**Hand-over note: visit to a tunnel-inspection start-up**

The customer surveys raw-water tunnels, dam intakes and harbour walls that divers cannot reach. Its crews are trained and waiting. It needs a small tethered inspection submarine (an ROV), flown by one pilot at the surface. We would build 30 a year.

- The first three must be with crews within five months. Expect changes after the first dives.
- Depth is 1,000 m, in fresh water and at sea, for full working days.
- It must hold station in 2 knots from ahead or 1 knot from the side, and keep heading and depth by itself.
- The pilot wants colour video from straight up to straight down, and a way to find walls in water too cloudy for a camera.
- It must pick up loose samples up to 75 mm across.
- It must carry 15 kg of extra equipment.
- With the power lost, it must float level and come up by itself.
- One flooded lead must not end a dive.
- A crew must be able to change a failed thruster on site within an hour.
- It travels in a van cradle of 1,400 x 700 x 700 mm and may weigh 125 kg at most.
- It is lifted on one hook, at up to 3.4 kN with the boat moving. A dead vehicle is hauled in by its tether with 1,000 N.

The customer already has the surface unit, which gives 500 V DC and 2.8 kW, and 1,100 m of 14 mm tether with an earth core and two optical fibres.

The cost aim is €50,000 a vehicle ex works, without surface unit and tether, with no more than €10,000 for tools before the first delivery.

We are a machining and sheet-plastics shop. Two fitters do all the assembly, and we have no moulding presses.

The designer's answer:

## What 1,000 m and 2 knots ask for

- **Pressure:** 1,025 x 9.81 x 1,000 = 10.1 MPa on every dry housing.
- **Ahead:** at 1.03 m/s the flow presses with 543 Pa. A front of 0.6 x 0.635 m with a drag factor of 1 takes 207 N. The tether's skin, π x 0.014 x 1,100 = 48 m² at a friction factor of 0.005, adds 131 N. That makes about 340 N.
- **Sideways:** 1 knot on 1.055 x 0.635 m takes about 90 N, besides the tether.
- **Hoist:** 3.4 kN, about three times the weight.

## Layouts weighed

| Choice | Taken | Rejected, and why |
|---|---|---|
| Frame | Open frame of 25 mm polypropylene sheet | Welded aluminium: each kilogram needs about a litre of foam to float it; polypropylene floats |
| Level thrust | Four thrusters, 35° off the keel | Two facing aft: 2 x 130 = 260 N, short of 340 |
| Angle | 35°: 426 N ahead, 298 N sideways | 45°: 368 N each way, with little left ahead |
| Propeller drive | Magnetic coupling through a closed shell | Shaft seal: 10.1 MPa at 0.8 m/s on a 12 mm shaft, all day |
| Wiring | A fused lead and data pair for each unit | Shared bus: one flooded lead stops everything |
| Skins | Vacuum-formed on routed tools | Injection moulding: its steel tools exceed the €10,000 and fix the shape before the first dives |

Two side frames carry an upper and a lower deck. Foam sits high and lead low. A fifth thruster stands in a central well.

## Thrust without a shaft seal

All five thrusters are alike. I expect 130 N from each at 2 N m and 1,300 rpm, which is 272 W at the shaft; the motor is rated at 400 W. The coupling slips at 3 N m, just above the motor's 2.8 N m peak.

The shell between the magnets must be thin, yet bear the sea. With 15.5 mm outer radius and a 1 mm wall it sees 2 x 10.1 x 15.5² / (15.5² - 14.5²) = 162 MPa. Titanium grade 2 yields at about 275 MPa; annealed 316, at about 205, leaves little margin.

Thrust goes into PEEK washers, 16 x 30 mm: 130 / 506 = 0.26 MPa at 1.56 m/s, or 0.4 MPa m/s against a rated 1.3. Two dowels centre the duct, since the blades clear it by only 0.8 mm.

## Looking straight up and straight down

The camera turns between two brackets in the bow. Camera and lamp need at most 0.7 + 0.2 N m in air, and the shaft seal, at a friction factor of 0.1, about 10.1 x π x 12 x 2.1 x 0.1 x 0.006 = 0.5 N m at depth. The gearmotor gives 4 N m and has a brake. At 30°/s the seal rubs at only 3 mm/s, so a sliding seal is acceptable here. The sea pushes the 12 mm shaft in with 1.1 kN, which a thrust bearing takes. Pins stop the tilt at 92° either way.

## Picking up samples

A self-locking actuator pushes a grooved spool with 600 N, and the groove rocks two jaws. Each gets 300 N on an 18 mm arm, so about 60 N at the hooks, 89 mm from the pivot. The tips open to 87 mm.

## Dry housings

Small electronics sit in 60 mm pods with a 52 mm bore: 2 x 10.1 x 30² / (30² - 26²) = 81 MPa. One cap design serves eight places. The junction box has a 12 mm wall at 98 MPa and lids 30 mm thick at about 1.24 x 10.1 x 104² / 30² = 150 MPa, before the effect of their holes. Aluminium 6061-T6 yields at about 276 MPa.

## Floating level, hanging from one hook

Light closed-cell foam would be crushed, so I use rigid syntactic foam of 350 kg/m³. Seven 2.06 kg lead weights trim the vehicle. Extra equipment is strapped on at their centre, and lead of equal wet weight comes off.

The well occupies the place above the centre of mass. The lifting shackle therefore stands behind it, and the vehicle hangs about 28° bow down. The shackle swings into line with the hoist; its flats see 3,400 / (2 x 4 x 9.4) = 45 MPa beside the pin. Two knees take 3,400 x sin 28° = 1.6 kN along the keel into the deck.

## Pieces, materials and processes

| Pieces | Material | Process, and what it asks |
|---|---|---|
| Side frames, decks, stern bar, batten | PP | Routed sheet; barrel nuts and inserts where a screw ends in it |
| Cover, hull | PP | Vacuum-formed; draft and round corners |
| Buoyancy, stern float | Syntactic foam | Routed; wide holes, as the deck shrinks more than the foam |
| Core frames | Phenolic laminate | Routed |
| Pods, caps, motor housings, box | 6061-T6 | Turned, hard anodised; a pod tube's two seal bores in one chucking |
| Brackets, yokes, knees, clamps, jaws | 6061-T6 | Milled from plate |
| Tool channels | 5052-H32 | Laser-cut, edges bevelled, bent |
| Isolation shell | Titanium grade 2 | Turned |
| Tilt shaft, motor shaft, spool, collar | 316 | Turned |
| Shackle, struts | 316 | Rod, bent or threaded |
| Propeller | PA12 | Nylon powder printing; fits trued afterwards |
| Ducts | PP | Turned from thick pipe |
| Bushes, camera platform, lamp posts, tether grip | Acetal | Turned or milled |

I buy the motors, magnets, gearmotor, actuator, camera, three lamps, scanning sonar, converters, multiplexer and wet-mate connectors.

## Power, data and leads

Two 1,400 W converters make 48 V. All units at their rating take 44 A, or 2.1 kW. Thirteen leads leave the box: seven run over the foam, six leave below. Each has its own fuse. Twelve units have their own data pair on a hub, and the sonar's pair goes past the hub to the multiplexer. Compass, rate gyro and depth sensor share one pod. The tether's collars bear on a split block under the stern, so its pull never reaches the plug.

## Assembly and service

The fitters build and test thrusters, pods, box and tilt unit on the bench. Pillars, core frames and vertical thruster go on the upper deck, then box, tilt unit, foam and hull. Level thrusters follow, then side frames, struts, lower deck and cover. The last step is trim in a tank.

A level thruster comes off with one plug and two M6 screws. The vertical one is unplugged in its well and comes out downward.

## Check against the brief

- **First units in five months:** not shown until suppliers confirm delivery of the bought units; no piece waits for a steel mould.
- **1,000 m, full days:** to be tested under pressure, above all the box lids, where the anode's thread in the middle can double the 150 MPa. That is 300 against a yield of 276, but only at the thread's edge: as 300 is under 2 x 276, the edge gives slightly on the first dive and springs from then on. The plate itself keeps 276 / 150 = 1.8. A 100 bar depth sensor would reach its limit at about 995 m of sea water, so I use one of 200 bar, against 101 bar at 1,000 m.
- **2 knots ahead, 1 knot sideways:** to be tested; 426 N against 340, and 298 against 90. In a flow a propeller pushes less than at rest; if under 104 N are left of each 130, it needs more pitch. Sideways, 208 N are left for the tether, enough for about 90 m across the flow; the customer must say how much lies so. Above about 10.4 A held for minutes, I estimate that the drives overheat, so their program must cut back to 8 A first. Their current reading is about 9 % high, so the fitters calibrate each drive on the bench.
- **Heading and depth hold:** to be tested.
- **Video up and down:** met, 90° each way.
- **Cloudy water:** to be tested with the sonar.
- **75 mm samples:** not met yet. They pass the 87 mm opening, but the jaws' faces then stand 64° apart and may squeeze round ones out: holding them takes a friction factor of tan 32° = 0.62, so the jaws need longer, hollowed fingers before release.
- **15 kg equipment:** to be tested in the tank. Without its lead the vehicle lifts about 14 kg in fresh water, where 15 kg of steel weighs 13.1 kg. The frame carries it: when hoisted, its 460 N put about 10 MPa into the lower deck's stringers, against polypropylene's 30; the jaws are not rated to hold it.
- **Level, rising unpowered:** to be tested; I estimate 6 N of lift in fresh water and 33 N at sea, cables not counted, so the tank trim must confirm the 6 N. The tether's weight in water is still to be asked for, as 6 N lift only 0.6 kg of it.
- **One flooded lead:** to be tested; only its own unit should drop out. The tether remains a single point of failure; whether it may end a dive is a question for the customer.
- **Thruster change in an hour:** to be tested, above all on the vertical one.
- **Cradle:** met, at most 1,235 x 600 x 635 mm, jaws and bend restrictor included.
- **125 kg:** met. The nominal 100 kg leaves out the trim lead; trimmed, it comes to about 111 kg, which leaves 14 kg for cables, second shackle and its foam.
- **One hook, 3.4 kN:** not met yet, and its strength is to be tested. Hands must steady the vehicle as it lands, or the unguarded grabber touches first. It must instead hang level, so that the skids land first, and be guided by lines. That takes a second shackle ahead of the well, with foam to carry it, and a two-legged sling, tied clear of the propeller for the dive. Still to be worked out are the shackle's place and seat, the foam, and the length and pull of each leg.
- **1,000 N tether haul:** to be tested.
- **Surface unit and tether:** 500 V and 14 mm are met. The 2.8 kW isn't shown: 2.1 kW of load leaves 0.7 kW for losses in converters and tether, whose resistance I need to work them out.
- **€50,000 and €10,000 for tools:** not costed; parts must be priced before release, and the two fitters' hours worked out for 30 a year. Formed skins, printed propellers, one thruster design and one pod cap serve them.

One smaller compromise remains: the side frames' dowels have only 0.1 mm of play, so one hole in each frame must become a slot, to take up any larger error. Crews handle the tool channels and the grabber head, where raw edges would cut them, so the channels' rims and ends and the head's slot are bevelled by at least 0.5 mm.

The model that follows doesn't have the longer fingers, the side frames' slots, the second shackle, its foam and the sling yet, and needs them before release.

design.py (build123d, millimetres) builds the pieces and their assembly, and ends with product, the parts list, where each made piece names the folder of its shop programs. Its other words: bodies: what moves as one, the first standing still; joins: how the copies of a body hold; joints: a tree, each at 0 in the pose drawn; stops: copies that meet at the end of a range; loops: pins that close a linkage; cables: drawn only; order: each copy with the way it comes from, and how far; show: about six seconds of the product at work; along: threaded on before the wire is fixed; yearly: how many are made in a year; spec: the ratings, loads, sizes and flows of such a product; drives: what moves each axis; tools: tool points with their payload; balances: it walks, flies, swims or balances. Part 1 of 5:

FILE: design.py
"""Tethered inspection ROV, rated to 1,000 m. The bow points to -y, port is +x, and the skids stand on z = 0."""

import functools
import math
from collections import namedtuple

from build123d import *


# ---- Fasteners
CLEAR = {2.5: 2.7, 3: 3.4, 4: 4.5, 5: 5.5, 6: 6.6, 8: 9, 10: 10.5}
PITCH = {2.5: 0.45, 3: 0.5, 4: 0.7, 5: 0.8, 6: 1, 8: 1.25, 10: 1.5, 12: 1.5}
CAP_HEAD = {2.5: (4.5, 2), 3: (5.5, 2.5), 4: (7, 3), 5: (8.5, 4), 6: (10, 5), 8: (13, 6)}  # ISO 4762: head, key
SUNK_HEAD = {3: (6.72, 2), 4: (8.96, 2.5), 5: (11.2, 3), 6: (13.44, 4), 8: (17.92, 5)}  # ISO 10642: head, key
HEXAGON = {6: (10, 4, 5.2, 7), 8: (13, 5.3, 6.8, 9.2), 10: (16, 6.4, 8.4, 11.4)}  # across flats, ISO 4017 head, ISO 7040 nut without and with its collar
LEAD_IN, CENTRE_HOLE = 0.5, 2
POINT = 0.3  # a 118 degree drill's point, per diameter
SLIP = 0.06  # what a spigot is under its bore
SEAT = 0.01  # what a k5 bearing seat is over its size
PRESS = 0.1  # what a pressed piece is over its bore
INSERT_D, INSERT_L, INSERT_HOLE = 10, 14, 9  # self-tapping M6 insert
WASHER_T, WIDE_M8_T, TOOTHED_T = 1.6, 2, 0.6
RIVET_NUT, RIVET_NUT_PLAIN = {5: (7, 10, 12), 6: (9, 12, 14)}, 6  # knurled, countersunk: body, head, length as set; where its thread begins
BUTTON_HEAD = (9.5, 2.75, 3)  # ISO 7380 M5: head, height, key

# ---- Side frames: corners are (y, z, radius)
SIDES = (1, -1)  # port, starboard
WIDTH, BOW, STERN = 600, -525, 530
PLATE, EDGE_R = 25, 8
INNER = WIDTH / 2 - PLATE
SKID_TOP, BAND_Z, SILL_Z, UPRIGHT = 50, 425, 518, 42
SIDE_OUTLINE = [(-290, 0, 50), (STERN, 0, 45), (STERN, 574, 32), (-60, 624, 4000), (BOW, 576, 75), (BOW, 100, 90)]
SIDE_WINDOWS = [
    [(-280, SKID_TOP, 40), (STERN - UPRIGHT, SKID_TOP, 25), (STERN - UPRIGHT, BAND_Z, 20), (BOW + UPRIGHT, BAND_Z, 20), (BOW + UPRIGHT, 130, 60)],
    [(-490, SILL_Z, 12), (-335, SILL_Z, 25), (-272, 571, 12), (-440, 555, 60)],
    [(-272, SILL_Z, 12), (135, SILL_Z, 25), (205, 571, 12), (-20, 579, 4000), (-195, 574, 40)],
    [(200, SILL_Z, 12), (480, SILL_Z, 12), (480, 550, 12), (275, 566, 40)],
]

# ---- Hull and upper deck
DECK_Z = 445
DECK_TOP = DECK_Z + PLATE
HULL_BOW, HULL_STERN, NOTCH_X, NOTCH_Y = -500, 503, 56, -238
HULL_PLAN = [(NOTCH_X, NOTCH_Y, 40), (NOTCH_X, HULL_BOW, 80), (INNER, HULL_BOW, 30), (INNER, HULL_STERN, 40)]
NOSE_Z, BELLY_Z, TAIL_Z = 375, 330, 340  # the three levels of the underside
HULL_KEEL = [(-420, NOSE_Z, 30), (-372, BELLY_Z, 30), (-165, BELLY_Z, 30), (-135, TAIL_Z, 30)]
HULL_WALL, HULL_DRAFT, BILGE_R, HULL_SEAM = 4, 3, 13, 0.5
FENDER, FENDER_X, FENDER_DROP, FENDER_INSERT = (150, 42, 20), 185, 9, 112
FENDER_FLOOR, FENDER_SCREW = 6, 32
LOBE_SCREW_ANGLE, LOBE_SCREW_DROP = 230, 13  # a spare fixing for a tool on each lobe, closed by its screw

# ---- Cover
COVER_WALL, RIM_Z, CROWN_Z = 3.5, 473, 581
CROWN_RX, CROWN_RY, CROWN_Y = 1500, 6000, 25  # radii of the crown, across and along, and its highest place
WELL_Y = 20
WELL_FLARE = [(124, 0), (102, 3), (92, 34)]  # radius, depth under the crown
THROAT_R = 90
# The cage that the cover's surface follows, from the nose notch round the port side to the stern:
# rim, shoulder, crown, bearing from the well (0 is ahead), and how much of the camera's scoop the rib has.
COVER_RIBS = [
    ((0, -232), (0, -140), (0, -120), 0, 1),
    ((42, -234), (58, -150), (54, -120), 14, 1),
    ((61, -268), (112, -200), (112, -150), 26, 1),
    ((60, -335), (128, -285), (142, -205), 34, 0.5),
    ((60, -410), (140, -360), (156, -245), 39, 0),
    ((100, -468), (150, -388), (164, -258), 43, 0),
    ((162, -486), (162, -396), (171, -260), 47, 0),
    ((226, -468), (174, -388), (178, -254), 51, 0),
    ((266, -408), (187, -355), (184, -232), 56, 0),
    ((271, -290), (198, -265), (188, -170), 64, 0),
    ((271, -120), (205, -115), (180, -70), 77, 0),
    ((271, 70), (205, 70), (170, 55), 98, 0),
    ((271, 260), (205, 250), (165, 180), 120, 0),
    ((271, 420), (222, 400), (160, 275), 137, 0),
    ((270, 499), (228, 468), (145, 315), 148, 0),
    ((190, 499), (165, 462), (105, 320), 158, 0),
    ((90, 499), (78, 442), (52, 318), 169, 0),
    ((0, 499), (0, 436), (0, 316), 180, 0),
]
DOME_RISE = [(0.14, 0.66), (0.48, 0.94)]  # share of the way from rim to shoulder, share of the height
SCOOP_RISE = [(0.12, 0.48), (0.80, 0.70)]
SKIRT, SKIRT_STEP, SKIRT_LEAN = 12, 32, 1.7  # the forming tool runs on under the rim, with 3 degrees of draft
TILT_Y, TILT_Z, TILT_POSE, TILT_RANGE = -367, 484, 25, 90
FASTENERS = [(s * x, y) for x, y in ((157, TILT_Y), (180, 422)) for s in SIDES]
DIMPLE_Z, DIMPLE_R, DIMPLE_SLOPE = 550, 20, 30
VENT_D = 24
VENTS = [(s * x, y) for x, y in ((100, -418), (160, -447), (218, -418), (241, -310), (243, -230), (244, -150), (244, 175), (244, 255), (244, 335), (242, 415)) for s in SIDES]
SONAR_AT, SONAR_HOLE = (148, -66), 90
EYE_RECESS, EYE_RECESS_Z, EYE_RECESS_DRAFT, EYE_RECESS_R, EYE_LEDGE = (96, 48, 10), 567, 8, 6, 1  # floor, its height, the walls' lean, the rim's radius, and what the router leaves of the floor
MOUSE_D = 28  # arches, open to the rim, for the tilt shaft and the leads of camera and vertical thruster
WELL_LEAD_BEARING, WELL_LEAD_Z = 147, 541

# ---- Pod cap, shared by thrusters, tilt unit and navigation pod; z = 0 is its seat
POD_R, POD_BORE_R, SPIGOT, DOME, DOME_R = 30, 26, 16, 24, 10
CAP_DISH_R, CAP_DISH = 12, 0.5
PORT_FLAT, PORT_Z = 27, 11.5  # the connector stands on a flat in the cap's side, toward +y
CAP_HOLLOW_R, CAP_HOLLOW = 14, 35  # 21 mm over the mated supply plug take a turn of its tails
MOUTH_R, MOUTH_L, MOUTH_RAMP = 26.6, 8, 20  # the O-ring passes the screw holes free, and meets its bore on a ramp behind them
GLAND_DEPTH, GLAND_WIDTH, GLAND_LAND = 1.6, 2.7, 2.5  # ISO 3601 groove for a 2 mm cord
CAP_SCREW_Z, CAP_SCREW_ANGLES = 5, (90, 210, 330)
POD_ANODE_R, POD_ANODE_H, ANODE_Z = 9, 6, 4.5  # on a bare patch of each pod; its own screw bonds it to the cap
PORT = 12  # M12 x 1.5 for every bulkhead connector
BOARD_R, BOARD_T, BOARD_GAP, BOARD_HOLES = 25, 1.6, 4, [(19.5, 0), (-19.5, 0)]
SUPPLY_AT, SENSOR_LEAD_AT, MOTOR_LEAD_AT, ENCODER_LEAD_AT = (0, -3), (0, 14), (0, 17), (17, 9)  # the keyed sockets of a node's board
BOARD_SOCKET, BOARD_PLUG, BOARD_LATCH = (12.7, 7.4, 9.9), (9.9, 7.4, 17.6), (3.4, 7, 12)  # Micro-Fit 3.0 of six ways: header, plug as mated, and its latch
GAP_PAD, GAP_PAD_R, GAP_PAD_ANGLES = (14, 6, 4.5), 20.5, (45, 135)
CONNECTOR_HEX, CONNECTOR_D, CONNECTOR_H = 7, 15, 20
PLUG_R, PLUG_H, TAIL_H, TAIL_L, STRAIGHT_PLUG_H, LEAD_D = 11, 40, 30, 30, 45, 8

# ---- Thruster: z along its axis toward the pod, 0 at the duct's mouth; +y toward its mount
THRUSTER_X, THRUSTER_YS, THRUSTER_ANGLE = 170, (-250, 330), 35
DUCT_R, DUCT_BORE_R, DUCT_L = 108, 89, 100
DUCT_SECTION = [(93, 0, 2.5), (DUCT_R, 0, 3), (DUCT_R, -50, 200), (100, -DUCT_L, 2.5), (92, -DUCT_L, 2.5), (DUCT_BORE_R, -80, 80), (DUCT_BORE_R, -18, 50)]
DUCT_SCREWS = [(x, y) for x in (17, -17) for y in (98.5, -98.5)]
DUCT_DOWELS, DUCT_DOWEL = [(0, 100), (0, -100)], (4, 16)  # they centre the duct on the blades
YOKE_T, YOKE_TOP, YOKE_LUG, YOKE_SCREW_X, COLLAR_R, COLLAR_BORE_R, FIN, YOKE_EDGE_R = 30, 112, 11, 42, 35, 30.5, 10, 3
YOKE_OUTLINE = [(26, -107, 7), (26, -90, 7), (FIN / 2, -90, 6), (FIN / 2, 90, 6), (26, 90, 5), (26, YOKE_TOP - YOKE_LUG, 5.5), (50, YOKE_TOP - YOKE_LUG, 3.5), (50, YOKE_TOP, 3.5)]
YOKE_COUNTERBORE = (9.5, 10)
SNAP_RING, SNAP_GROOVE = (58.5, 2.3, 1.5), 1.7  # for a 60 mm shaft: bore, width, thickness; its groove's width
MOUNT_T, MOUNT_W, MOUNT_ENDS = 10, 100, (-60, YOKE_T)
MOUNT_BOLTS = [(x, z) for x in (32, -32) for z in (-8, -48)]
THRUSTER_Z = BELLY_Z - MOUNT_T - YOKE_TOP
HOUSING_R, HOUSING_FRONT, HOUSING_END = 32, -44, 96
SHELL_SPIGOT_R, SHELL_FLANGE, SHELL_SCREW_R = 21, 5, 26.5
CAN_R, CAN_WALL, CAN_END, CAN_FLOOR = 15.5, 1, -96, 4.5  # at 101 bar, 162 MPa in the wall and 140 in the floor
STEM_R, LAND_R, LAND_END, WET_PLAY = 5, 17.5, -58.5, 0.16  # the hub runs on a journal at each end of its magnets, which keep 0.6 of their 0.7 mm from the wall
THRUST_WASHER, WASHER_SEAT = (16, 30, 1.5), 0.7  # ISO 6525, one for each way: 0.26 MPa and 0.4 MPa m/s under 130 N
END_FLOAT, GLUE_LINE = 0.8, 0.05  # both seats are milled; with the scatter of web, stem, washers and glue the hub floats 0.5 to 1.1
THRUST_COLLAR_T, THRUST_COLLAR_PILOT = 5, 1.5
FRONT_BEARING, REAR_BEARING, TILT_BEARING = (12, 18.4, 32, 10), (10, 13.8, 22, 6), (12, 14.9, 21, 5)  # 6201, 6900, 6801: bore, inner ring, outside, width
FRONT_BEARING_Z, CUP_Z = -36, 40  # the mated motor plug ends 12.8 over the cup's flange
CUP_R, CUP_FLANGE, CUP_BOSS_R, CUP_H, CUP_PLAY, CUP_NOTCH = 25.5, 4, 14, 8, 0.04, 10  # the motor's leads lie in the notch
REAR_SEAT_PLAY, REAR_JOURNAL = 0.03, 0.004  # F7 and k5 for a bearing of C3 clearance; 101 bar closes the seat by 0.02 at most
STATOR_R, STATOR_BORE_R, ROTOR_R, ROTOR_BORE_R, STATOR_Z, STATOR_L = 25, 14.3, 13.8, 7, -22, 60
STATOR_LEAD_AT, HALL_LEAD_AT = (0, -20), (-3, -22.5)
INNER_MAGNET_R, OUTER_MAGNET_RS, MAGNET_Z, MAGNET_L, MAGNET_PIN_Z = 14.1, (16.2, 23), -90, 30, -44
HUB_R, HUB_TOP = 29, -51
HUB_WEB, SLEEVE_R, SLEEVE_L, FLUSH_D = 12, 8, 10, 3  # three holes fling water out of the hub, and so draw it through the bearings
TIP_R, BLADES, BLADE_Z, BLADE_PITCH = 88.2, 3, -64, 140
BLADE_SECTIONS = [(25, 23, 6), (45, 38, 5), (67, 61, 4), (90, 88, 3)]  # radius, width seen along the axis, thickness

# ---- Core frames, lift eye and struts
CORE_T, CORE_YS, CORE_TOP, TONGUE_X, SHOULDER_X, LUG_X = 10, (-115, WELL_Y + YOKE_TOP + MOUNT_T + 5), 536, 48, 90, 62
STRUT_TOP, STRUT_FOOT, STRUT_D = (46, 306), (240, 30), 10
CORE_OUTLINE = [(LUG_X, 290, 16), (LUG_X, 362, 8), (SHOULDER_X, 385, 8), (SHOULDER_X, DECK_Z, 3), (TONGUE_X, DECK_Z, 5), (TONGUE_X, CORE_TOP, 8)]
CLEAT, CLEAT_L, CLEAT_BOLT_X, CLEAT_SCREW_X = 25, 90, 33, 14
EYE_Y, EYE_TOP, EYE_X, EYE_D, EYE_BAR_Z = CORE_YS[1] + (CORE_T + CLEAT) / 2, 620, 14, 10, 592
# The eye stands behind the well, so the vehicle hangs bow down. It is a shackle, which swings into line with the hoist and takes no bending across its plane.
HANG = 28
EYE_PIN_Z, EYE_END, EYE_FLAT, EYE_BLEND = 552, 11, (4, 19.6, 28), 12  # 3.4 kN gives 45 MPa in the flats beside the pin
EYE_PIN, EYE_PIN_THREAD, EYE_PIN_HOLE, EYE_PLAY = (10, 55), 26, 10.2, 1  # an ISO 4014 bolt, whose plain shank lies loose in the lug
KNEE_X, KNEE_T, KNEE_YS, KNEE_TOE, KNEE_SCREW_YS = 62, 12, (96, 194), 16, (114, 182)  # two knees take the hoist's 1.6 kN along the keel off the core frame
FORK, FORK_SLOT, FORK_L, FORK_NOSE, FORK_THREAD = 20, 20, 40, 12, 16  # DIN 71752 G 10 x 20
STRUT_L = round(math.dist(STRUT_TOP, STRUT_FOOT)) - 2 * (FORK_L - FORK_THREAD)
STRUT_THREAD = 28
FOOT_L, FOOT_ZS, FOOT_BASE, FOOT_REACH = 56, (8, 42), 16, 47
FOOT_SCREWS = [(y, z) for y in (20, -20) for z in (16, 34)]

# ---- Lower deck, tool channels and stern bar
LOW_Z, LOW_BARS, BAR_W, STRINGER_XS = 8, (-236, 431), 60, (76, 132)
LOW_TOP = LOW_Z + PLATE
CHORD_W = 40  # a cross bar butts between each pair of strut feet, which the hoist draws together
DECK_SCREW_YS = [-410, *(120 * k - 270 for k in range(7))]  # the first stands ahead of the tilt pod
LOW_SCREW_YS = [y + d for y in LOW_BARS for d in (-13, 13)]
BARREL_D, BARREL_L, BARREL_X, EDGE_HOLE = 10, 20, INNER - 18, 33
SIDE_DOWEL_YS, SIDE_DOWEL, SIDE_DOWEL_IN = (-330, 390), (8, 40), 22  # a side frame hangs on two dowels while it is screwed on
CHANNEL_X, CHANNEL_W, CHANNEL_H, CHANNEL_T, CHANNEL_YS = 168, 52, 26, 4, (-440, 455)  # yields at 240 N m; a landing on the grabber puts 170 into it at 3.4 g
PAYLOAD_Y = 88  # the centre of the lead: payload is strapped on about it, and lead of its wet weight comes off
# Trim, in syntactic foam of 350 kg/m3: 111 kg displace 112 litres, so the vehicle floats level, and rises with 6 N in fresh water and 33 N at sea.
# Without its lead it weighs 97 kg, and lifts 14 kg in fresh water and 16 at sea.
BALLAST, BALLAST_X, BALLAST_YS = (52, 92, 44), 104, [95 * k - 175 for k in range(6)]  # a row of fixing holes in each stringer
TRIM_ROWS, MIDDLE_WEIGHT = (1, 3, 4), (0, CORE_YS[1])  # three pairs, and one weight across the rear cross bar
STERN_BAR_Y, STERN_BAR_ZS, STERN_SCREW_ZS = 514.5, (474, 514), (485, 503)
FLOAT, FLOAT_R, FLOAT_TOP, TIE_XS = (222, 38, 35), 8, 552, (-78, 0, 78)
BATTEN_L, BATTEN_T, BATTEN_R = 190, 12, 4
BATTEN_SCREW_X, TIE_SLOT = 45, (18, 7)

# ---- Pillars, foam, lamps and tether grip
PILLAR_D, PILLAR_THREAD = 16, 20
HULL_FLOOR = TAIL_Z + HULL_WALL
PILLAR_LS = {"thruster": DECK_Z - BELLY_Z, "hull": DECK_Z - HULL_FLOOR, "cover": DIMPLE_Z - COVER_WALL - DECK_TOP}
FOAM_INSET, FOAM_GAP, FOAM_TOP, FOAM_EDGE_R = 10, 1, 538, 12
BILGE_INSET, BILGE_STEP, NOSE_GAP = 16, 8, 5  # the foam keeps clear of the hull's round bilge
FOAM_HOLE, FOAM_LAMP_HOLE = 19, 28  # wide of pillars and posts, since the deck grows and shrinks more than the foam
FOAM_RELIEF_D, FOAM_RELIEF = 12, 5  # over the tips of the belly clips' screws
TOP_FOAM_PLAN = [  # round the junction box, the knees, the well and the front core frame
    (92, -318, 14), (203, -318, 14), (203, -225, 14), (246, -225, 14), (246, 482, 45), (2, 482, 14), (2, 446, 14), (56, 446, 90),
    (134, 368, 120), (134, 256, 120), (84, 206, 14), (84, 77, 14), (99, 62, 30), (99, -22, 85), (56, -66, 14), (56, -150, 30), (86, -205, 30),
]
TERRACE_TOP = 558  # the foam rises into the cover's crown, and the leads run beside it
TERRACE_PLAN = [(130, -280, 14), (165, -280, 30), (197, -190, 100), (197, 205, 60), (152, 255, 10), (97, 200, 20), (97, 83, 20), (112, 68, 20), (112, -28, 100), (69, -71, 14), (69, -146, 30), (104, -202, 30)]
SONAR_LEAD_NOTCH = ((197, 10), (165, 10), 38)
FOAM_BOLTS, FOAM_WELL = [(165, -190), (165, 160)], 27
NOSE_FOAM_Y, BELLY_FOAM_YS = -380, (-362, -174)
LAMP_AT, LAMP_R, LAMP_BEZEL_R, LAMP_ENDS, LAMP_BEZEL = (195, -457), 25, 32, (-49, 40), 22
LAMP_HEAD, LAMP_HEAD_R = (3.6, 1.2), 27  # the screws in the bezel's face
LAMP_POST_RS, LAMP_DROP, LAMP_NECK_ZS = (12, 22, 33), 40, (-32, -24)
CLAMP_T, CLAMP_R, CLAMP_STEM, CLAMP_SLIT, CLAMP_LUG_X, CLAMP_SCREW_Y = 18, 31, 45, 7, 13, -37
LAMP_DOWEL, LAMP_DOWEL_X = DUCT_DOWEL, (LAMP_POST_RS[0] + CLEAR[8] / 2) / 2  # one in each end of a post keeps the lamp's aim when cold and depth slacken its screw
LAMP_LEAD_AT, LAMP_LEAD_HOLE = (228, -314), 42  # passes a plug
GRIP_Y, GRIP, GRIP_SCREWS = 458, (64, 56, 23), [(x, y) for y in (-18, 18) for x in (21, -21)]
TETHER_D, PIGTAIL_D = 14, 10
ANCHOR_R, ANCHOR_NECK_R, ANCHOR_COLLARS, RESTRICTOR_L = 15, 11, (6, 24), 70  # the tether's braid is potted in the anchor, whose collars bear on the grip's ends
ANCHOR_FLATS, GRIP_GAP = 18, 1  # the halves stand apart, so their screws squeeze the neck's two flats, which take the tether's twist
CLIP_AT, CLIP_REACH = [(s * 150, y) for y in (-20, 120) for s in SIDES], 14
BELLY_CLIP_AT, LEAD_TIE_AT = [(s * 100, -200) for s in SIDES], 110
SONAR_R, SONAR_CAP_R, SONAR_ZS, SONAR_SCREW, SONAR_PLUG_Z = 40, 29, (568, 612, 635), 22, 544
SONAR_DOME_R, SONAR_LIP, SONAR_HEAD, SONAR_VENT, SONAR_VENT_DROP = 23, 3, (2.6, 2), 4, 4.5

# ---- Junction box, upright under the cover; z = 0 is the lower lid's outer face
BOX_Y, BOX_Z, BOX_R, BOX_BORE_R, BOX_L = 312, 352, 110, 98, 130
BOX_FLANGE_R, BOX_FLANGE, BOX_MOUNT_R = 130, 15, 121
LID_T, LID_SPIGOT, LID_SCREW_R, LID_SCREWS, PORT_R, PORTS = 16, 14, 104, 6, 70, 8
LID_GLAND = (2.4, 3.5, 4)  # ISO 3601 groove for a 3 mm cord: depth, width, land
UNIT_SCREWS, UNIT_EAR = [(x, y) for y in (20, -20) for x in (42, -42)], 4
CONVERTER, MULTIPLEXER, FUSE_BLOCK = (95, 36, 12), (95, 64, 22), (64, 14, 17)
FUSE_Y, FUSE_SCREW_X, EARTH_AT, BOND_AT, LUG_T, LUG_L = -50, 27, (-24, -68), (24, 68), 0.8, 12
HUB_BOARD_R, STANDOFF_R, STANDOFF_H, STANDOFF_ANGLES, NODE_R = 86, 80, 35, (11, 101, 191, 281), 68
HUB_HOLE, MUX_LEAD_AT, FEED_HOLE, FEED_X = 4.3, (24, 0), 4.4, 7
FIBRE_AT, VIDEO_AT = (-12, 20), (24, -16)  # on the multiplexer's face
BLADE_FUSE, BLADE_FUSE_R, BLADE_FUSE_HOLE = (9.92, 3.4), 44, 1.78  # the legs of a mini blade fuse's holder
# For each port its node, its angle on the lid seen from above, and the way its lead leaves
UPPER_PORTS = {"vertical": (315, 290), "sonar": (0, 335), "tilt": (45, 0), "port lamp": (90, 25), "starboard lamp": (135, 180), "tilt lamp": (180, 235), "camera": (225, 240), None: (270, 0)}
LOWER_PORTS = {"navigation": (315, 290), "grabber": (225, 250), "port front": (0, 290), "starboard front": (180, 250), "port rear": (45, 0), "starboard rear": (135, 180), "tether": (270, 90), None: (90, 0)}
LID_WIND = 270
SOCKETS = {node: (angle + turn) % 360 for ports, turn in ((UPPER_PORTS, LID_WIND), (LOWER_PORTS, 180 / PORTS)) for node, (angle, _) in ports.items() if node not in (None, "tether")}

# ---- Tilt unit, in the port lobe: z along +x, 0 at the bracket's inner face
BRACKET_X, BRACKET_T, BRACKET_SCREW, NOSE_R, NOSE_SCREW_R = 76, 12, 39, 15, 21
TILT_RISE = TILT_Z - DECK_TOP
BRACKET_SEAT, BRIDGE_SEAT = 6, 26  # where the screws' heads bear, above the axis
BRACKET_OUTLINE = [(22, -25, 6), (22, -TILT_RISE, 4.5), (47, -TILT_RISE, 1), (47, BRACKET_SEAT, 2), (31, BRACKET_SEAT, 4.5), (22, 24, 10)]
BRIDGE_T, BRIDGE_TOP, BRIDGE_R = 15, DIMPLE_Z - COVER_WALL - TILT_Z, 32
BRIDGE_OUTLINE = [(BRIDGE_R, BRIDGE_R, BRIDGE_R - 1), (BRIDGE_R, -TILT_RISE, 1), (46, -TILT_RISE, 1), (46, BRIDGE_SEAT, 1), (31, BRIDGE_SEAT, 4.5), (13, BRIDGE_TOP, 4)]
TUBE_Z, TUBE_L = 16, 136
NOSE_END = TUBE_Z + SPIGOT
TILT_SHAFT_R, TILT_SHAFT_START, TILT_BEARING_Z, TILT_COLLAR_R, SET_SCREW_Z = 6, -60, 9, 9, 23.2
# The seals stand still in the nose and run on the polished stainless shaft, behind a wiper and a packing of grease.
SNOUT_R, SNOUT_Z, NOSE_BORE_R, WIPER = 12, -8, 6.1, (18, 3)  # the wiper's outside and width
TILT_SEAL_ZS, TILT_GLAND, SEAL_RING, SEAL_TRACK = (-1.5, 3.5), (17, 2.2), (14, 2.1), 11.97  # ISO 7425-2 grooves for a 12 f8 rod: root, width; the ring's outside and width
THRUST_BEARING = (6, 14, 5)  # F6-14M: bore, outside, height. At 1,000 m the sea pushes the shaft in with 1.1 kN
TILT_COLLAR_Z = TILT_BEARING_Z + 2 * TILT_BEARING[3]
MOTOR_PLATE_R, MOTOR_PLATE_T, MOTOR_PLATE_SCREW_R, MOTOR_PLATE_ANGLES = 24, 6, 20, (30, 150, 270)
GEARMOTOR_R, GEARMOTOR_SCREW_R, GEARMOTOR_PILOT_R, GEARMOTOR_SHAFT = 16, 13, 8, (6, 21)
GEARHEAD_L, FLAT_MOTOR_L, BRAKE_R, BRAKE_L, ENCODER_R, ENCODER_L = 44, 18, 13, 16, 11, 10
GEARMOTOR_L = GEARHEAD_L + FLAT_MOTOR_L + BRAKE_L + ENCODER_L
POD_WINDOW, POD_POCKET = (145, 2 * POD_R - 3), 18  # the pod lies in a window of the deck, and its cap in a pocket so deep

# ---- Camera platform: z along the line of sight, y up, origin on the tilt axis
CAMERA_Y, CAMERA_R, CAMERA_ENDS, BEZEL_R, BEZEL_L, WINDOW_R = 58, 41, (-18, 103), 44, 16, 35
CAMERA_SEAM, CAMERA_SEAM_Z, BEZEL_HOLE, BEZEL_HOLE_R = 0.8, 2, 2.5, 37.5  # the rear cap's joint, and the holes for a pin spanner
PLATFORM_W, PLATFORM_YS, PLATFORM_ENDS, PLATFORM_FLOOR, VEE_X = 76, (-12, 33), (-22, 84), 14, 25
CAMERA_BAND_ZS, TILT_LAMP_Z, PLATFORM_PIN_X = (20, 77), 46, 20.5
PLATFORM_GROOVE, PLATFORM_WELLS, PLATFORM_WELL = (26.4, 2), (26, (34, 64)), (10, 12)  # the groove keeps the lamp's clamp from turning
BUSH_FLANGE, IDLER_HEAD = 3, (17, 11)
TILT_STOP, STOP_R, STOP_PIN, STOP_ARM = TILT_RANGE + 2, 22, (6, 26), (6, 32)  # a pin across the idler's head meets two in its bracket; the encoder homes there
BAND_W, BAND_T = 12, 0.6

# ---- Grabber: z ahead, 0 at the actuator's face
ACTUATOR_R, ACTUATOR_L, ACTUATOR_Y, ACTUATOR_BAND_ZS = 25, 340, -520, (-100, -175)
HEAD_R, HEAD_L, HEAD_BORE_R, HEAD_SLOT_Z, HEAD_SCREW_Y, HEAD_SEAT = 36, 56, 12, 28, 19, 30
JAW_T, PIVOT, JAW_ARM, JAW_TAIL_R, GRIP_TRAVEL = 10, (27, 42), 18, 4.5, 5
JAW_SHUT = math.degrees(math.asin(GRIP_TRAVEL / JAW_ARM))
JAW_ROOT = [(-7.5, 9, 5), (-7.5, 3, 2.2), (-JAW_ARM, 3), (-JAW_ARM, -3), (-7.5, -3, 2.2), (-5, -9, 4), (10, -9, 9)]
# The finger when shut, as (out from the centre line, ahead of the pivot, radius). The teeth meet, and the half-lapped hooks cross.
TOOTH_START, TOOTH_PITCH, TOOTH_DEPTH, TOOTH_GAP, TEETH = 20, 14, 4.5, 0.1, 4
JAW_HOOK = [(35, 48, 50), (13, 90, 10), (-2.5, 84, 2), (-2.5, 77.5), (8.5, 79, 4), (8.5, 66, 4)]
JAW_LAP, JAW_WINDOWS = [(3.5, 68), (3.5, 98), (-14, 98), (-14, 68)], [(19, 27), (19, 46)]
SPOOL_R, SPOOL_NECK_R, SPOOL_ZS, ROD_R = 11.5, 4, (20, 51), 5
NAV_Y, NAV_BAND_ZS = -72, (24, 112)


# ---------------------------------------------------------------- Sketches and features that many pieces share
UP, DOWN = (Align.CENTER, Align.CENTER, Align.MIN), (Align.CENTER, Align.CENTER, Align.MAX)
CUT = Mode.SUBTRACT


def outline(corners, plane=Plane.XY):
    """A face through corners (u, v) or (u, v, r): r rounds the corner, and a negative r chamfers it."""
    points, runs = [Vector(*c[:2]) for c in corners], []
    for k, corner in enumerate(corners):
        at, r = points[k], corner[2] if len(corner) > 2 else 0
        back, on = (points[k - 1] - at).normalized(), (points[(k + 1) % len(points)] - at).normalized()
        half = math.radians(back.get_angle(on)) / 2
        reach = r / math.tan(half) if r > 0 else -r
        runs.append((at + back * reach, at + (back + on).normalized() * (r / math.sin(half) - r) if r > 0 else None, at + on * reach))
    edges = []
    for (start, middle, end), (after, _, _) in zip(runs, runs[1:] + runs[:1]):
        if middle is not None:
            edges.append(Edge.make_three_point_arc(start, middle, end))
        elif start != end:
            edges.append(Edge.make_line(start, end))
        if end != after:
            edges.append(Edge.make_line(end, after))
    face = Face(Wire(edges))
    return plane.location * (face if face.normal_at().Z > 0 else -face)


def both_sides(half):
    """The corners of a symmetric outline, from those of its port half."""
    return [*half, *((-c[0], *c[1:]) for c in reversed(half) if c[0])]


def polar(r, angle, centre=(0, 0)):
    return centre[0] + r * math.cos(math.radians(angle)), centre[1] + r * math.sin(math.radians(angle))


def facing(at, way):
    """A place whose z axis points along way."""
    return Plane(origin=at, z_dir=way).location


def mirrored(points):
    return [(s * x, y) for x, y in points for s in SIDES]


def level(z, points):
    return [(x, y, z) for x, y in points]


def circle_of(r, angles, centre=(0, 0)):
    return [polar(r, angle, centre) for angle in angles]


def turned(section):
    """Revolves a section of (radius, z) corners about z."""
    return revolve(outline(section, Plane.XZ), Axis.Z)


def centre_hole(z, way):
    """The corners of a 60 degree centre hole in the end face at z, from the axis outward."""
    return [(0, z + way * CENTRE_HOLE), (CENTRE_HOLE * math.tan(math.radians(30)), z)]


def gland(r, z, depth=GLAND_DEPTH, width=GLAND_WIDTH):
    """The corners of an O-ring groove from z upward, in a spigot for a bore of radius r."""
    return [(r - SLIP / 2, z), (r - depth, z), (r - depth, z + width), (r - SLIP / 2, z + width)]


def pod_mouth(z, way):
    """The corners of a pod's bore, from its end face at z inward along way."""
    ramp = (MOUTH_R - POD_BORE_R) / math.tan(math.radians(MOUTH_RAMP))
    return [(MOUTH_R, z, -LEAD_IN), (MOUTH_R, z + way * (MOUTH_L + 0.2)), (POD_BORE_R, z + way * (MOUTH_L + 0.2 + ramp))]


def pod_pilot(z, way):
    """The corners of the step that fills that mouth, from its seat at z."""
    return [(MOUTH_R - SLIP, z), (MOUTH_R - SLIP, z + way * MOUTH_L, -0.3), (POD_BORE_R - SLIP / 2, z + way * MOUTH_L)]


# A hole as the shop drills it: its mouth, the way out of the metal, and how it is finished.
Bore = namedtuple("Bore", "at out d depth through tap ream sink counter", defaults=(True, False, False, 0, None))
PX, NX, PY, NY, PZ, NZ = (1, 0, 0), (-1, 0, 0), (0, 1, 0), (0, -1, 0), (0, 0, 1), (0, 0, -1)
CORNERS = (45, 135, 225, 315)


def plain(d, mouths, depth, out=PZ, **finish):
    return [Bore(at, out, d, depth, **finish) for at in mouths]


def clearance(size, mouths, depth, out=PZ, **finish):
    return plain(CLEAR[size], mouths, depth, out, **finish)


def sunk(size, mouths, depth, out=PZ):
    return clearance(size, mouths, depth, out, sink=SUNK_HEAD[size][0])


def rivet_seats(size, mouths, out):
    return plain(RIVET_NUT[size][0], mouths, HULL_WALL + 1, out, sink=RIVET_NUT[size][1])


def tapped(size, mouths, depth, out=PZ, through=False):
    return plain(size, mouths, depth, out, tap=True, through=through)


def tap_drill(bore):
    """Diameter and depth of the drilling under a tap."""
    return (6.8 if bore.d == 8 else bore.d - PITCH[bore.d]), bore.depth + 2 * PITCH[bore.d]


def radial(kind, r, z, depth):
    """The three M3 holes that keep a spigot in a pod's bore."""
    return [bore for angle in CAP_SCREW_ANGLES for bore in kind(3, [(*polar(r, angle), z)], depth, (*polar(1, angle), 0))]


def anode_hole(kind, r, z, depth):
    return kind(4, [(0, -r, z)], depth, NY)


def lamp_dowel_holes(mouths, out, play=0.1, **finish):
    return plain(LAMP_DOWEL[0] + play, mouths, LAMP_DOWEL[1] / 2 + 1, out, through=False, **finish)


def drill(bores):
    """Cuts the holes, those of one kind as a pattern."""
    for kind in dict.fromkeys(bore[2:] for bore in bores):
        bore = Bore(None, None, *kind)
        with Locations(*[facing(b.at, b.out) for b in bores if b[2:] == kind]):
            Cylinder(bore.d / 2, bore.depth, align=DOWN, mode=CUT)
            if bore.tap and not bore.through:
                d, depth = tap_drill(bore)
                Cylinder(d / 2, depth, align=DOWN, mode=CUT)
            elif not bore.through:
                with Locations((0, 0, -bore.depth)):
                    Cone(0, bore.d / 2, POINT * bore.d, align=DOWN, mode=CUT)
            if bore.sink:
                Cone(0, bore.sink / 2, bore.sink / 2, align=DOWN, mode=CUT)
            if bore.counter:
                Cylinder(bore.counter[0] / 2, bore.counter[1], align=DOWN, mode=CUT)


# ---------------------------------------------------------------- Where the units stand
def level_thruster(side, y, toe):
    way = Vector(*polar(1, side * toe * THRUSTER_ANGLE - 90))
    return Plane(origin=Vector(side * THRUSTER_X, y, THRUSTER_Z) + way * DUCT_L / 2, x_dir=Vector(PZ).cross(way), z_dir=way).location


def in_channel(r):
    """The height of the axis of a cylinder that lies on a tool channel's edges."""
    return LOW_TOP + CHANNEL_H - LEAD_IN + math.sqrt(r * r - (CHANNEL_W / 2 - CHANNEL_T) ** 2)


def spot(place, *at):
    return tuple((place * Pos(*at)).position)


def heading(place, way):
    return tuple(Vector(spot(place, *way)) - place.position)


AHEAD = Rot(90, 0, 0)  # z toward the bow, y up
ATHWART = Plane.YZ.location  # z toward port, y up
FLIP = Rot(0, 180, 0)
THRUSTERS = {
    "port front": level_thruster(1, THRUSTER_YS[0], -1),
    "starboard front": level_thruster(-1, THRUSTER_YS[0], -1),
    "port rear": level_thruster(1, THRUSTER_YS[1], 1),
    "starboard rear": level_thruster(-1, THRUSTER_YS[1], 1),
    "vertical": Pos(0, WELL_Y, DECK_TOP - YOKE_T),
}
THRUSTER_PILLARS = [spot(at, x, 0, z)[:2] for name, at in THRUSTERS.items() if name != "vertical" for x, z in MOUNT_BOLTS]
HULL_PILLARS = [(x, GRIP_Y + y) for x, y in GRIP_SCREWS] + CLIP_AT
SONAR_SCREWS = circle_of(SONAR_SCREW, (90, 270), SONAR_AT)
LOWER_LID, UPPER_LID = Pos(0, BOX_Y, BOX_Z), Pos(0, BOX_Y, BOX_Z + BOX_L + 2 * LID_T) * FLIP
FENDERS = [Pos(side * FENDER_X, HULL_BOW, DECK_Z) * Rot(HULL_DRAFT, 0, 0) * AHEAD * Pos(0, -FENDER_DROP) for side in SIDES]
TILT_UNIT = Pos(BRACKET_X, TILT_Y, TILT_Z) * ATHWART
TILT_POD = TILT_UNIT * Rot(0, 0, -90)  # its plug points aft
PLATFORM = Pos(0, TILT_Y, TILT_Z) * Rot(-TILT_POSE, 0, 0) * AHEAD
GRABBER = Pos(-CHANNEL_X, ACTUATOR_Y, in_channel(ACTUATOR_R)) * AHEAD
NAV_POD = Pos(CHANNEL_X, NAV_Y, in_channel(POD_R)) * AHEAD * FLIP


# ---------------------------------------------------------------- Cover and hull
def crown(x, y):
    return CROWN_Z - x * x / (2 * CROWN_RX) - (y - CROWN_Y) ** 2 / (2 * CROWN_RY)


@functools.cache
def cover_cage():
    """Each rib's control points, from under the rim over the crown and down the well."""
    ribs = []
    for rim, shoulder, top, bearing, scoop in COVER_RIBS:
        rim, run = Vector(*rim), Vector(*shoulder) - Vector(*rim)
        levels = [(k * SKIRT_LEAN, RIM_Z - SKIRT + k * SKIRT_STEP) for k in (-1, 0, 1)]
        rib = [rim + run.normalized() * lean + Vector(0, 0, z) for lean, z in levels]
        for dome, hollow in zip(DOME_RISE, SCOOP_RISE):
            way, rise = (a + (b - a) * scoop for a, b in zip(dome, hollow))
            at = rim + run * way
            rib.append(Vector(at.X, at.Y, RIM_Z + rise * (crown(at.X, at.Y) - RIM_Z)))
        rib += [Vector(*at, crown(*at)) for at in (shoulder, top)]
        well = lambda r: polar(r, bearing - 90, (0, WELL_Y))
        rib += [Vector(*well(r), crown(*well(r)) - depth) for r, depth in WELL_FLARE]
        ribs.append(rib + [Vector(*well(THROAT_R + lean), z) for lean, z in reversed(levels)])
    return ribs + [[Vector(-p.X, p.Y, p.Z) for p in rib] for rib in ribs[-2:0:-1]]


def blend(points, t):
    """The point at t on the uniform cubic B-spline of these control points."""
    k, f = math.floor(t), t % 1
    weights = ((1 - f) ** 3, 3 * f**3 - 6 * f * f + 4, -3 * f**3 + 3 * f * f + 3 * f + 1, f**3)
    return sum((points[(k + i - 1) % len(points)] * (w / 6) for i, w in enumerate(weights)), Vector())


def eye_recess(inset):
    """The pocket round the lift eye; its wall rolls over into the crown."""
    (width, length, corner), lean, r = EYE_RECESS, math.radians(EYE_RECESS_DRAFT), EYE_RECESS_R - inset
    centre_z = crown(width / 2, EYE_Y + length / 2) - EYE_RECESS_R
    centre = EYE_RECESS_R / math.cos(lean) + (centre_z - EYE_RECESS_Z) * math.tan(lean)
    rim = [(centre - r * math.cos(math.radians(a)), centre_z + r * math.sin(math.radians(a))) for a in (EYE_RECESS_DRAFT, 35, 60)]
    foot, top = (inset * math.tan(math.pi / 4 - lean / 2), EYE_RECESS_Z - inset), polar(8, 30, rim[-1])
    with BuildPart() as recess:
        with BuildSketch(Plane.XY.offset(foot[1])) as floor:
            with Locations((0, EYE_Y)):
                RectangleRounded(width - 2, length - 2, corner - 1)
        extrude(amount=top[1] - foot[1])
        with BuildSketch(Plane((width / 2, EYE_Y, 0), x_dir=PX, z_dir=NY)):
            with BuildLine():
                Polyline(rim[-1], top, (-1, top[1]), (-1, foot[1]), foot, rim[0])
                ThreePointArc(*rim)
            make_face()
        sweep(path=floor.sketch.wire())
    return recess.part


@functools.cache
def cover_body(inset=0):
    """All that lies under the cover's outer face, or under a face inset from it."""
    cage, rings, nudge = cover_cage(), [], 0.001
    last = 3 * (len(cage[0]) - 3)
    for k in range(last + 1):
        ring, next_ring = ([blend(rib, 1 + k / 3 + d) for rib in cage] for d in (0, nudge))
        points = []
        for i in range(3 * len(cage)):
            u = i / 3 + len(cage) / 2 - 5.5  # the loft's seam runs where no hole is
            at = blend(ring, u)
            at -= (blend(ring, u + nudge) - at).normalized().cross((blend(next_ring, u) - at).normalized()).normalized() * inset
            points.append(Vector(at.X, at.Y, RIM_Z - SKIRT) if k in (0, last) else at)
        rings.append(Wire([Edge.make_spline(points, periodic=True, parameters=list(range(len(points) + 1)))]))
    skin = Solid(Shell([*Shell.make_loft(rings).faces(), Face(rings[0], [rings[-1]])])).fix()
    slope, high = math.radians(DIMPLE_SLOPE), CROWN_Z - DIMPLE_Z
    floor_r, recess = DIMPLE_R + inset * math.tan(slope / 2), eye_recess(inset)
    with BuildPart() as body:
        add(skin)
        add(recess, mode=CUT)
        with Locations(*[(x, y, DIMPLE_Z - inset) for x, y in FASTENERS]):
            Cone(floor_r, floor_r + high / math.tan(slope), high, align=UP, mode=CUT)
    return body.part


@functools.cache
def cover_holes():
    """Place, outward direction and diameter of each hole that is drilled square to the cover."""
    skin = cover_body().faces().sort_by(SortBy.AREA)[-1]

    def nearest(start, way):
        ahead = lambda hit: (hit[0] - Vector(start)).dot(Vector(way))
        return min((hit for hit in skin.find_intersection_points(Axis(start, way)) if ahead(hit) > 0), key=ahead)

    holes = [(*nearest((x, y, CROWN_Z), (0, 0, -1)), VENT_D) for x, y in VENTS]
    flat = [((0, WELL_Y, WELL_LEAD_Z), (*polar(1, WELL_LEAD_BEARING - 90), 0), MOUSE_D)]
    flat += [((0, TILT_Y, TILT_Z), way, MOUSE_D) for way in ((1, 0, 0), (-1, 0, 0), (0, 1, 0))]
    return holes + [(nearest(start, way)[0], -Vector(way), d) for start, way, d in flat]


COVER_HOLES = clearance(6, level(DIMPLE_Z, FASTENERS), COVER_WALL)


def cover_openings():
    with BuildSketch() as openings:
        with Locations(SONAR_AT):
            Circle(SONAR_HOLE / 2)
        with Locations((0, EYE_Y)):
            RectangleRounded(EYE_RECESS[0] - 2 * EYE_LEDGE, EYE_RECESS[1] - 2 * EYE_LEDGE, EYE_RECESS[2] - EYE_LEDGE)
    return openings.sketch


def well_slot():
    """Under the arch in the well, so that the cover lifts off the vertical thruster's lead."""
    with BuildSketch() as slot:
        with Locations(polar(THROAT_R, WELL_LEAD_BEARING - 90, (0, WELL_Y))):
            Rectangle(2 * MOUSE_D, MOUSE_D - 0.2, rotation=WELL_LEAD_BEARING - 90)
    return slot.sketch


def make_cover():
    outside, inside, openings, slot, holes = cover_body(), cover_body(COVER_WALL), cover_openings(), well_slot(), cover_holes()
    with BuildPart() as cover:
        add(outside)
        split(bisect_by=Plane.XY.offset(RIM_Z))
        add(inside, mode=CUT)
        extrude(Pos(0, 0, DIMPLE_Z) * openings, amount=CROWN_Z - DIMPLE_Z, mode=CUT)
        for size in (VENT_D, MOUSE_D):
            with Locations(*[facing(at, out) for at, out, d in holes if d == size]):
                Cylinder(size / 2, size, mode=CUT)
        extrude(slot, amount=WELL_LEAD_Z, mode=CUT)
        drill(COVER_HOLES)
    return cover.part


def hull_plan(inset=0):
    """The outline of hull and upper deck, drawn in by inset."""
    shifts = ((1, 1, 1), (1, 1, -1), (-1, 1, -1), (-1, -1, -1))
    return both_sides([tuple(v + s * inset for v, s in zip(corner, shift)) for corner, shift in zip(HULL_PLAN, shifts)])


def hull_body(inset=0, above=0):
    """All that lies inside the hull's outer face, or inside a face inset from it; it runs on above the deck's underside."""
    lean, low, top = math.tan(math.radians(HULL_DRAFT)), BELLY_Z - 10, DECK_Z + above
    keel = []
    for (y0, z0, r0), (y1, z1, r1) in (HULL_KEEL[:2], HULL_KEEL[2:]):
        slope = math.atan2(z1 - z0, y1 - y0)
        shift, grow = -inset * math.tan(slope / 2), math.copysign(inset, -slope)
        keel += [(y0 + shift, z0 + inset, r0 + grow), (y1 + shift, z1 + inset, r1 - grow)]
    under = [(BOW, NOSE_Z + inset), *keel, (STERN, TAIL_Z + inset), (STERN, 0), (BOW, 0)]
    with BuildPart() as body:
        extrude(outline(hull_plan(inset - above * lean), Plane.XY.offset(top)), amount=low - top)
        draft(body.faces().filter_by(lambda f: abs(f.normal_at().Z) < 0.5), Plane.XY.offset(top), -HULL_DRAFT)
        extrude(outline(under, Plane.YZ), amount=WIDTH, both=True, mode=CUT)
        floor = [e for f in body.faces() if f.normal_at().Z < -0.5 for e in f.edges()]
        fillet([e for e in floor if sum(e.is_same(other) for other in floor) == 1], BILGE_R - inset)
    return body.part


HULL_HOLES = [
    *clearance(6, level(TAIL_Z, HULL_PILLARS), HULL_WALL, NZ),
    *rivet_seats(6, level(BELLY_Z, BELLY_CLIP_AT), NZ),
    *plain(PILLAR_D + 1, [(x, y, BELLY_Z if y < 0 else TAIL_Z) for x, y in THRUSTER_PILLARS], HULL_WALL, NZ),
    *plain(PILLAR_D + 1, level(TAIL_Z, SONAR_SCREWS) + [(0, BELLY_CLIP_AT[0][1], BELLY_Z)], HULL_WALL, NZ),  # a key's way to the sonar's screws, and the drain
]
FENDER_HOLES = [bore for at in FENDERS for bore in rivet_seats(5, [spot(at, s * FENDER_SCREW, 0, 0) for s in SIDES], heading(at, PZ))]


def lobe_screw(side):
    """Its seat on the lobe's inner corner."""
    x, y, r = HULL_PLAN[1]
    lean = math.tan(math.radians(HULL_DRAFT))
    (x, y), (out_x, out_y) = polar(r - LOBE_SCREW_DROP * lean, LOBE_SCREW_ANGLE, (x + r, y + r)), polar(1, LOBE_SCREW_ANGLE)
    return facing((side * x, y, DECK_Z - LOBE_SCREW_DROP), (side * out_x, out_y, -lean))


LOBE_SCREWS = [lobe_screw(side) for side in SIDES]
LOBE_HOLES = [bore for at in LOBE_SCREWS for bore in rivet_seats(5, [spot(at, 0, 0, 0)], heading(at, PZ))]

def hull_windows():
    with BuildSketch() as windows:
        with Locations((0, WELL_Y)):
            Circle(DUCT_R + 2)
        with Locations((0, CORE_YS[1] - 20)):  # the vertical thruster comes out downward
            RectangleRounded(MOUNT_W + 12, 44, 6)
        with Locations((0, BOX_Y)):
            Circle(BOX_R + 2)
        with Locations(*[(0, y) for y in CORE_YS]):
            SlotOverall(2 * LUG_X + 16, CORE_T + 3)
        with Locations(*mirrored([LAMP_AT])):
            Circle(LAMP_POST_RS[0] + 0.5)
        with Locations(*mirrored([LAMP_LEAD_AT])):
            Circle(LAMP_LEAD_HOLE / 2)
    return windows.sketch


def make_hull():
    outside, inside, windows = hull_body(0, -HULL_SEAM), hull_body(HULL_WALL, 1), hull_windows()
    with BuildPart() as hull:
        add(outside)
        add(inside, mode=CUT)
        extrude(windows, amount=DECK_Z, mode=CUT)
        drill(HULL_HOLES + FENDER_HOLES + LOBE_HOLES)
    return hull.part


# ---------------------------------------------------------------- Frame
DECK_SCREWS = [(y, DECK_Z + PLATE / 2) for y in DECK_SCREW_YS]
LOW_SCREWS = [(y, LOW_Z + PLATE / 2) for y in LOW_SCREW_YS]
STERN_SCREWS = [(STERN_BAR_Y, z) for z in STERN_SCREW_ZS]
STRUT_SCREWS = [(core + y, z) for core in CORE_YS for y, z in FOOT_SCREWS]
SIDE_SCREWS = DECK_SCREWS + LOW_SCREWS + STERN_SCREWS + STRUT_SCREWS
SIDE_DOWELS = [(y, DECK_Z + PLATE / 2) for y in SIDE_DOWEL_YS]
# Countersunk from both faces, so that one piece serves either side.
SIDE_HOLES = sunk(6, level(PLATE, SIDE_SCREWS), PLATE) + sunk(6, level(0, SIDE_SCREWS), PLATE, NZ) + plain(SIDE_DOWEL[0] + 0.1, level(PLATE, SIDE_DOWELS), PLATE)


def make_side_frame():
    with BuildPart() as frame:
        with BuildSketch():
            add(outline(SIDE_OUTLINE))
            add([outline(window) for window in SIDE_WINDOWS], mode=CUT)
        extrude(amount=PLATE)
        faces = frame.edges().group_by(Axis.Z)
        fillet(faces[0] + faces[-1], EDGE_R)
        drill(SIDE_HOLES)
    return frame.part


def edge_holes(screws):
    """The holes that lead a side frame's screws to their barrel nuts."""
    return [bore for s in SIDES for bore in clearance(6, [(s * INNER, y, z) for y, z in screws], EDGE_HOLE, (s, 0, 0), through=False)]


def barrel_holes(screws, out=PZ):
    """A barrel nut is pressed down to its seat's floor, where its thread meets the screw; the hole below drains it, and takes a punch."""
    mouths = [tuple(Vector(s * BARREL_X, y, z) + Vector(out) * PLATE / 2) for y, z in screws for s in SIDES]
    return clearance(6, mouths, PLATE, out, counter=(BARREL_D - PRESS, (PLATE + BARREL_L) / 2))


CLEAT_YS = (CORE_YS[0] - (CORE_T + CLEAT) / 2, EYE_Y)
CLEAT_SCREWS = mirrored([(CLEAT_SCREW_X, y) for y in CLEAT_YS])
KNEE_SCREWS = mirrored([(KNEE_X + KNEE_T / 2, y) for y in KNEE_SCREW_YS])
BOX_MOUNTS = circle_of(BOX_MOUNT_R, CORNERS, (0, BOX_Y))
BRACKET_SCREWS = mirrored([(BRACKET_X + BRACKET_T / 2, TILT_Y + s * BRACKET_SCREW) for s in SIDES])
BRIDGE_SCREWS = mirrored([(FASTENERS[0][0], TILT_Y + s * BRACKET_SCREW) for s in SIDES])
INSERTS = BOX_MOUNTS + BRACKET_SCREWS + BRIDGE_SCREWS  # junction box and tilt unit come off from above
UPPER_DECK_HOLES = [
    *barrel_holes(DECK_SCREWS),
    *edge_holes(DECK_SCREWS),
    *[bore for s in SIDES for bore in plain(SIDE_DOWEL[0] - PRESS, [(s * INNER, y, z) for y, z in SIDE_DOWELS], SIDE_DOWEL_IN, (s, 0, 0), through=False)],
    *sunk(6, level(DECK_TOP, THRUSTER_PILLARS + HULL_PILLARS), PLATE),
    *clearance(8, level(DECK_TOP, mirrored([LAMP_AT])), PLATE),
    *plain(INSERT_HOLE, level(DECK_TOP, INSERTS), PLATE),
    *sunk(6, level(DECK_Z, SONAR_SCREWS + FASTENERS[2:] + KNEE_SCREWS), PLATE, NZ),
    *sunk(8, level(DECK_Z, CLEAT_SCREWS + mirrored(FOAM_BOLTS)), PLATE, NZ),
]
DECK_DOWEL_HOLES = lamp_dowel_holes([(x + LAMP_DOWEL_X, y, DECK_Z) for x, y in mirrored([LAMP_AT])], NZ)


def pod_pocket():
    with BuildSketch() as pocket:
        with Locations((BRACKET_X + TUBE_Z + TUBE_L + DOME + 2, TILT_Y)):
            RectangleRounded(2 * DOME, POD_WINDOW[1], EDGE_R, align=(Align.MAX, Align.CENTER))
    return pocket.sketch


def make_upper_deck():
    slot_w, tool_r, pocket = 2 * TONGUE_X + 20, 4.5, pod_pocket()
    with BuildPart() as deck:
        extrude(outline(hull_plan(), Plane.XY.offset(DECK_Z)), amount=PLATE)
        fillet(deck.edges().group_by(Axis.Z)[-1], EDGE_R)
        with BuildSketch(Plane.XY.offset(DECK_Z)):
            with Locations((0, WELL_Y)):  # the well, keyed for the vertical thruster's yoke
                Circle(THROAT_R + 2)
                RectangleRounded(58, 2 * DUCT_R + 4, tool_r)
            with Locations((0, CORE_YS[1] + CORE_T / 2)):
                RectangleRounded(slot_w, 38, tool_r, align=(Align.CENTER, Align.MAX))
                RectangleRounded(MOUNT_W + 4, DUCT_R, tool_r, align=(Align.CENTER, Align.MAX))  # a key's way from the well to the yoke's screws
            with Locations((0, CORE_YS[0])):
                SlotOverall(slot_w, CORE_T + 0.4)
            with Locations((0, BOX_Y)):
                Circle(BOX_R + 0.5)
            with Locations((BRACKET_X - 2, TILT_Y)):
                RectangleRounded(*POD_WINDOW, tool_r, align=(Align.MIN, Align.CENTER))
            with Locations((2 - BRACKET_X, TILT_Y)):
                RectangleRounded(BRACKET_T + 8, POD_WINDOW[1], tool_r, align=(Align.MAX, Align.CENTER))
            with Locations(*mirrored([LAMP_LEAD_AT])):
                Circle(LAMP_LEAD_HOLE / 2)
        extrude(amount=PLATE, mode=CUT)
        extrude(Pos(0, 0, DECK_TOP) * pocket, amount=-POD_POCKET, mode=CUT)
        drill(UPPER_DECK_HOLES + DECK_DOWEL_HOLES)
    return deck.part


CHANNEL_SCREWS, CHANNEL_NUT_WELL = mirrored([(CHANNEL_X, y) for y in LOW_BARS]), 13
BALLAST_AT, TRIM_AT = (mirrored([(BALLAST_X, y) for y in ys]) for ys in (BALLAST_YS, [BALLAST_YS[row] for row in TRIM_ROWS]))
LOWER_DECK_HOLES = barrel_holes(LOW_SCREWS) + edge_holes(LOW_SCREWS) + clearance(6, level(LOW_Z, CHANNEL_SCREWS), PLATE, NZ, counter=(19, CHANNEL_NUT_WELL)) + sunk(8, level(LOW_Z, [*BALLAST_AT, MIDDLE_WEIGHT]), PLATE, NZ)


def make_lower_deck():
    (front, rear), (inside, outside), half = LOW_BARS, STRINGER_XS, BAR_W / 2
    bars = [(front, half, INNER), *[(y, CHORD_W / 2, INNER - FOOT_REACH) for y in CORE_YS], (rear, half, INNER)]
    plan = [corner for y, w, end in bars for corner in ((outside, y - w, 20), (end, y - w, 9), (end, y + w, 9), (outside, y + w, 20))][1:-1]
    with BuildPart() as deck:
        with BuildSketch(Plane.XY.offset(LOW_Z)):
            add(outline(both_sides(plan)))
            add([outline(both_sides([(inside, y0 + w0, 25), (inside, y1 - w1, 25)])) for (y0, w0, _), (y1, w1, _) in zip(bars, bars[1:])], mode=CUT)
        extrude(amount=PLATE)
        fillet(deck.edges().group_by(Axis.Z)[-1], EDGE_R)
        drill(LOWER_DECK_HOLES)
    return deck.part


BATTEN_Y, BATTEN_SCREWS = STERN_BAR_Y + PLATE / 2, mirrored([(BATTEN_SCREW_X, sum(STERN_BAR_ZS) / 2)])
STERN_BAR_HOLES = edge_holes(STERN_SCREWS) + barrel_holes(STERN_SCREWS, NY) + sunk(6, [(x, BATTEN_Y - PLATE, z) for x, z in BATTEN_SCREWS], PLATE, NY)


def make_stern_bar():
    with BuildPart() as bar:
        with BuildSketch(Plane.YZ):
            with Locations((STERN_BAR_Y, sum(STERN_BAR_ZS) / 2)):
                Rectangle(PLATE, STERN_BAR_ZS[1] - STERN_BAR_ZS[0])
        extrude(amount=INNER, both=True)
        drill(STERN_BAR_HOLES)
    return bar.part


BATTEN_HOLES = clearance(6, level(0, BATTEN_SCREWS), BATTEN_T)


def make_float_batten():
    """z = 0 lies on the stern bar's after face, and y is up."""
    with BuildPart() as batten:
        with BuildSketch():
            add(outline(both_sides([(BATTEN_L / 2, z, 2 * BATTEN_R) for z in (STERN_BAR_ZS[0], FLOAT_TOP)])))
        extrude(amount=-BATTEN_T)
        fillet(batten.edges().group_by(Axis.Z)[-1], BATTEN_R)
        with BuildSketch():
            with Locations(*[(x, FLOAT_TOP - FLOAT[2] - TIE_SLOT[1] / 2) for x in TIE_XS]):
                SlotOverall(*TIE_SLOT)
        extrude(amount=-BATTEN_T, mode=CUT)
        drill(BATTEN_HOLES)
    return batten.part


def make_stern_float():
    with BuildPart() as block:
        with BuildSketch():
            RectangleRounded(*FLOAT[:2], 2 * FLOAT_R)
        extrude(amount=FLOAT[2])
        fillet(block.edges().group_by(Axis.Z)[-1], FLOAT_R)
    return block.part


CLEAT_ZS = (DECK_TOP + CLEAT / 2, CORE_TOP - CLEAT / 2)
CORE_HOLES = [
    *clearance(10, level(CORE_T / 2, mirrored([STRUT_TOP])), CORE_T),
    *clearance(8, level(CORE_T / 2, mirrored([(CLEAT_BOLT_X, z) for z in CLEAT_ZS])), CORE_T),
    *clearance(6, level(CORE_T / 2, [(x, DECK_TOP - YOKE_T + z) for x, z in MOUNT_BOLTS]), CORE_T),
]


def make_core_frame():
    with BuildPart() as frame:
        extrude(outline(both_sides(CORE_OUTLINE)), amount=CORE_T / 2, both=True)
        drill(CORE_HOLES)
    return frame.part


CLEAT_HOLES = clearance(8, [(s * CLEAT_SCREW_X, 0, CLEAT / 2) for s in SIDES], CLEAT) + clearance(8, [(s * CLEAT_BOLT_X, CLEAT / 2, 0) for s in SIDES], CLEAT, PY)


def make_cleat():
    with BuildPart() as cleat:
        with BuildSketch(Plane.YZ):
            Rectangle(CLEAT, CLEAT)
        extrude(amount=CLEAT_L / 2, both=True)
        drill(CLEAT_HOLES)
    return cleat.part


EYE_RISE = EYE_PIN_Z - CLEAT_ZS[1]
EYE_BLOCK_HOLES = [
    *clearance(8, [(s * CLEAT_BOLT_X, 0, CLEAT / 2) for s in SIDES], CLEAT),
    *[bore for s in SIDES for bore in tapped(8, [(s * KNEE_X, 0, 0)], 16, (s, 0, 0))],
    *plain(EYE_PIN[0] + EYE_PLAY, [(EYE_X, EYE_RISE, 0)], 2 * EYE_X, PX),
]
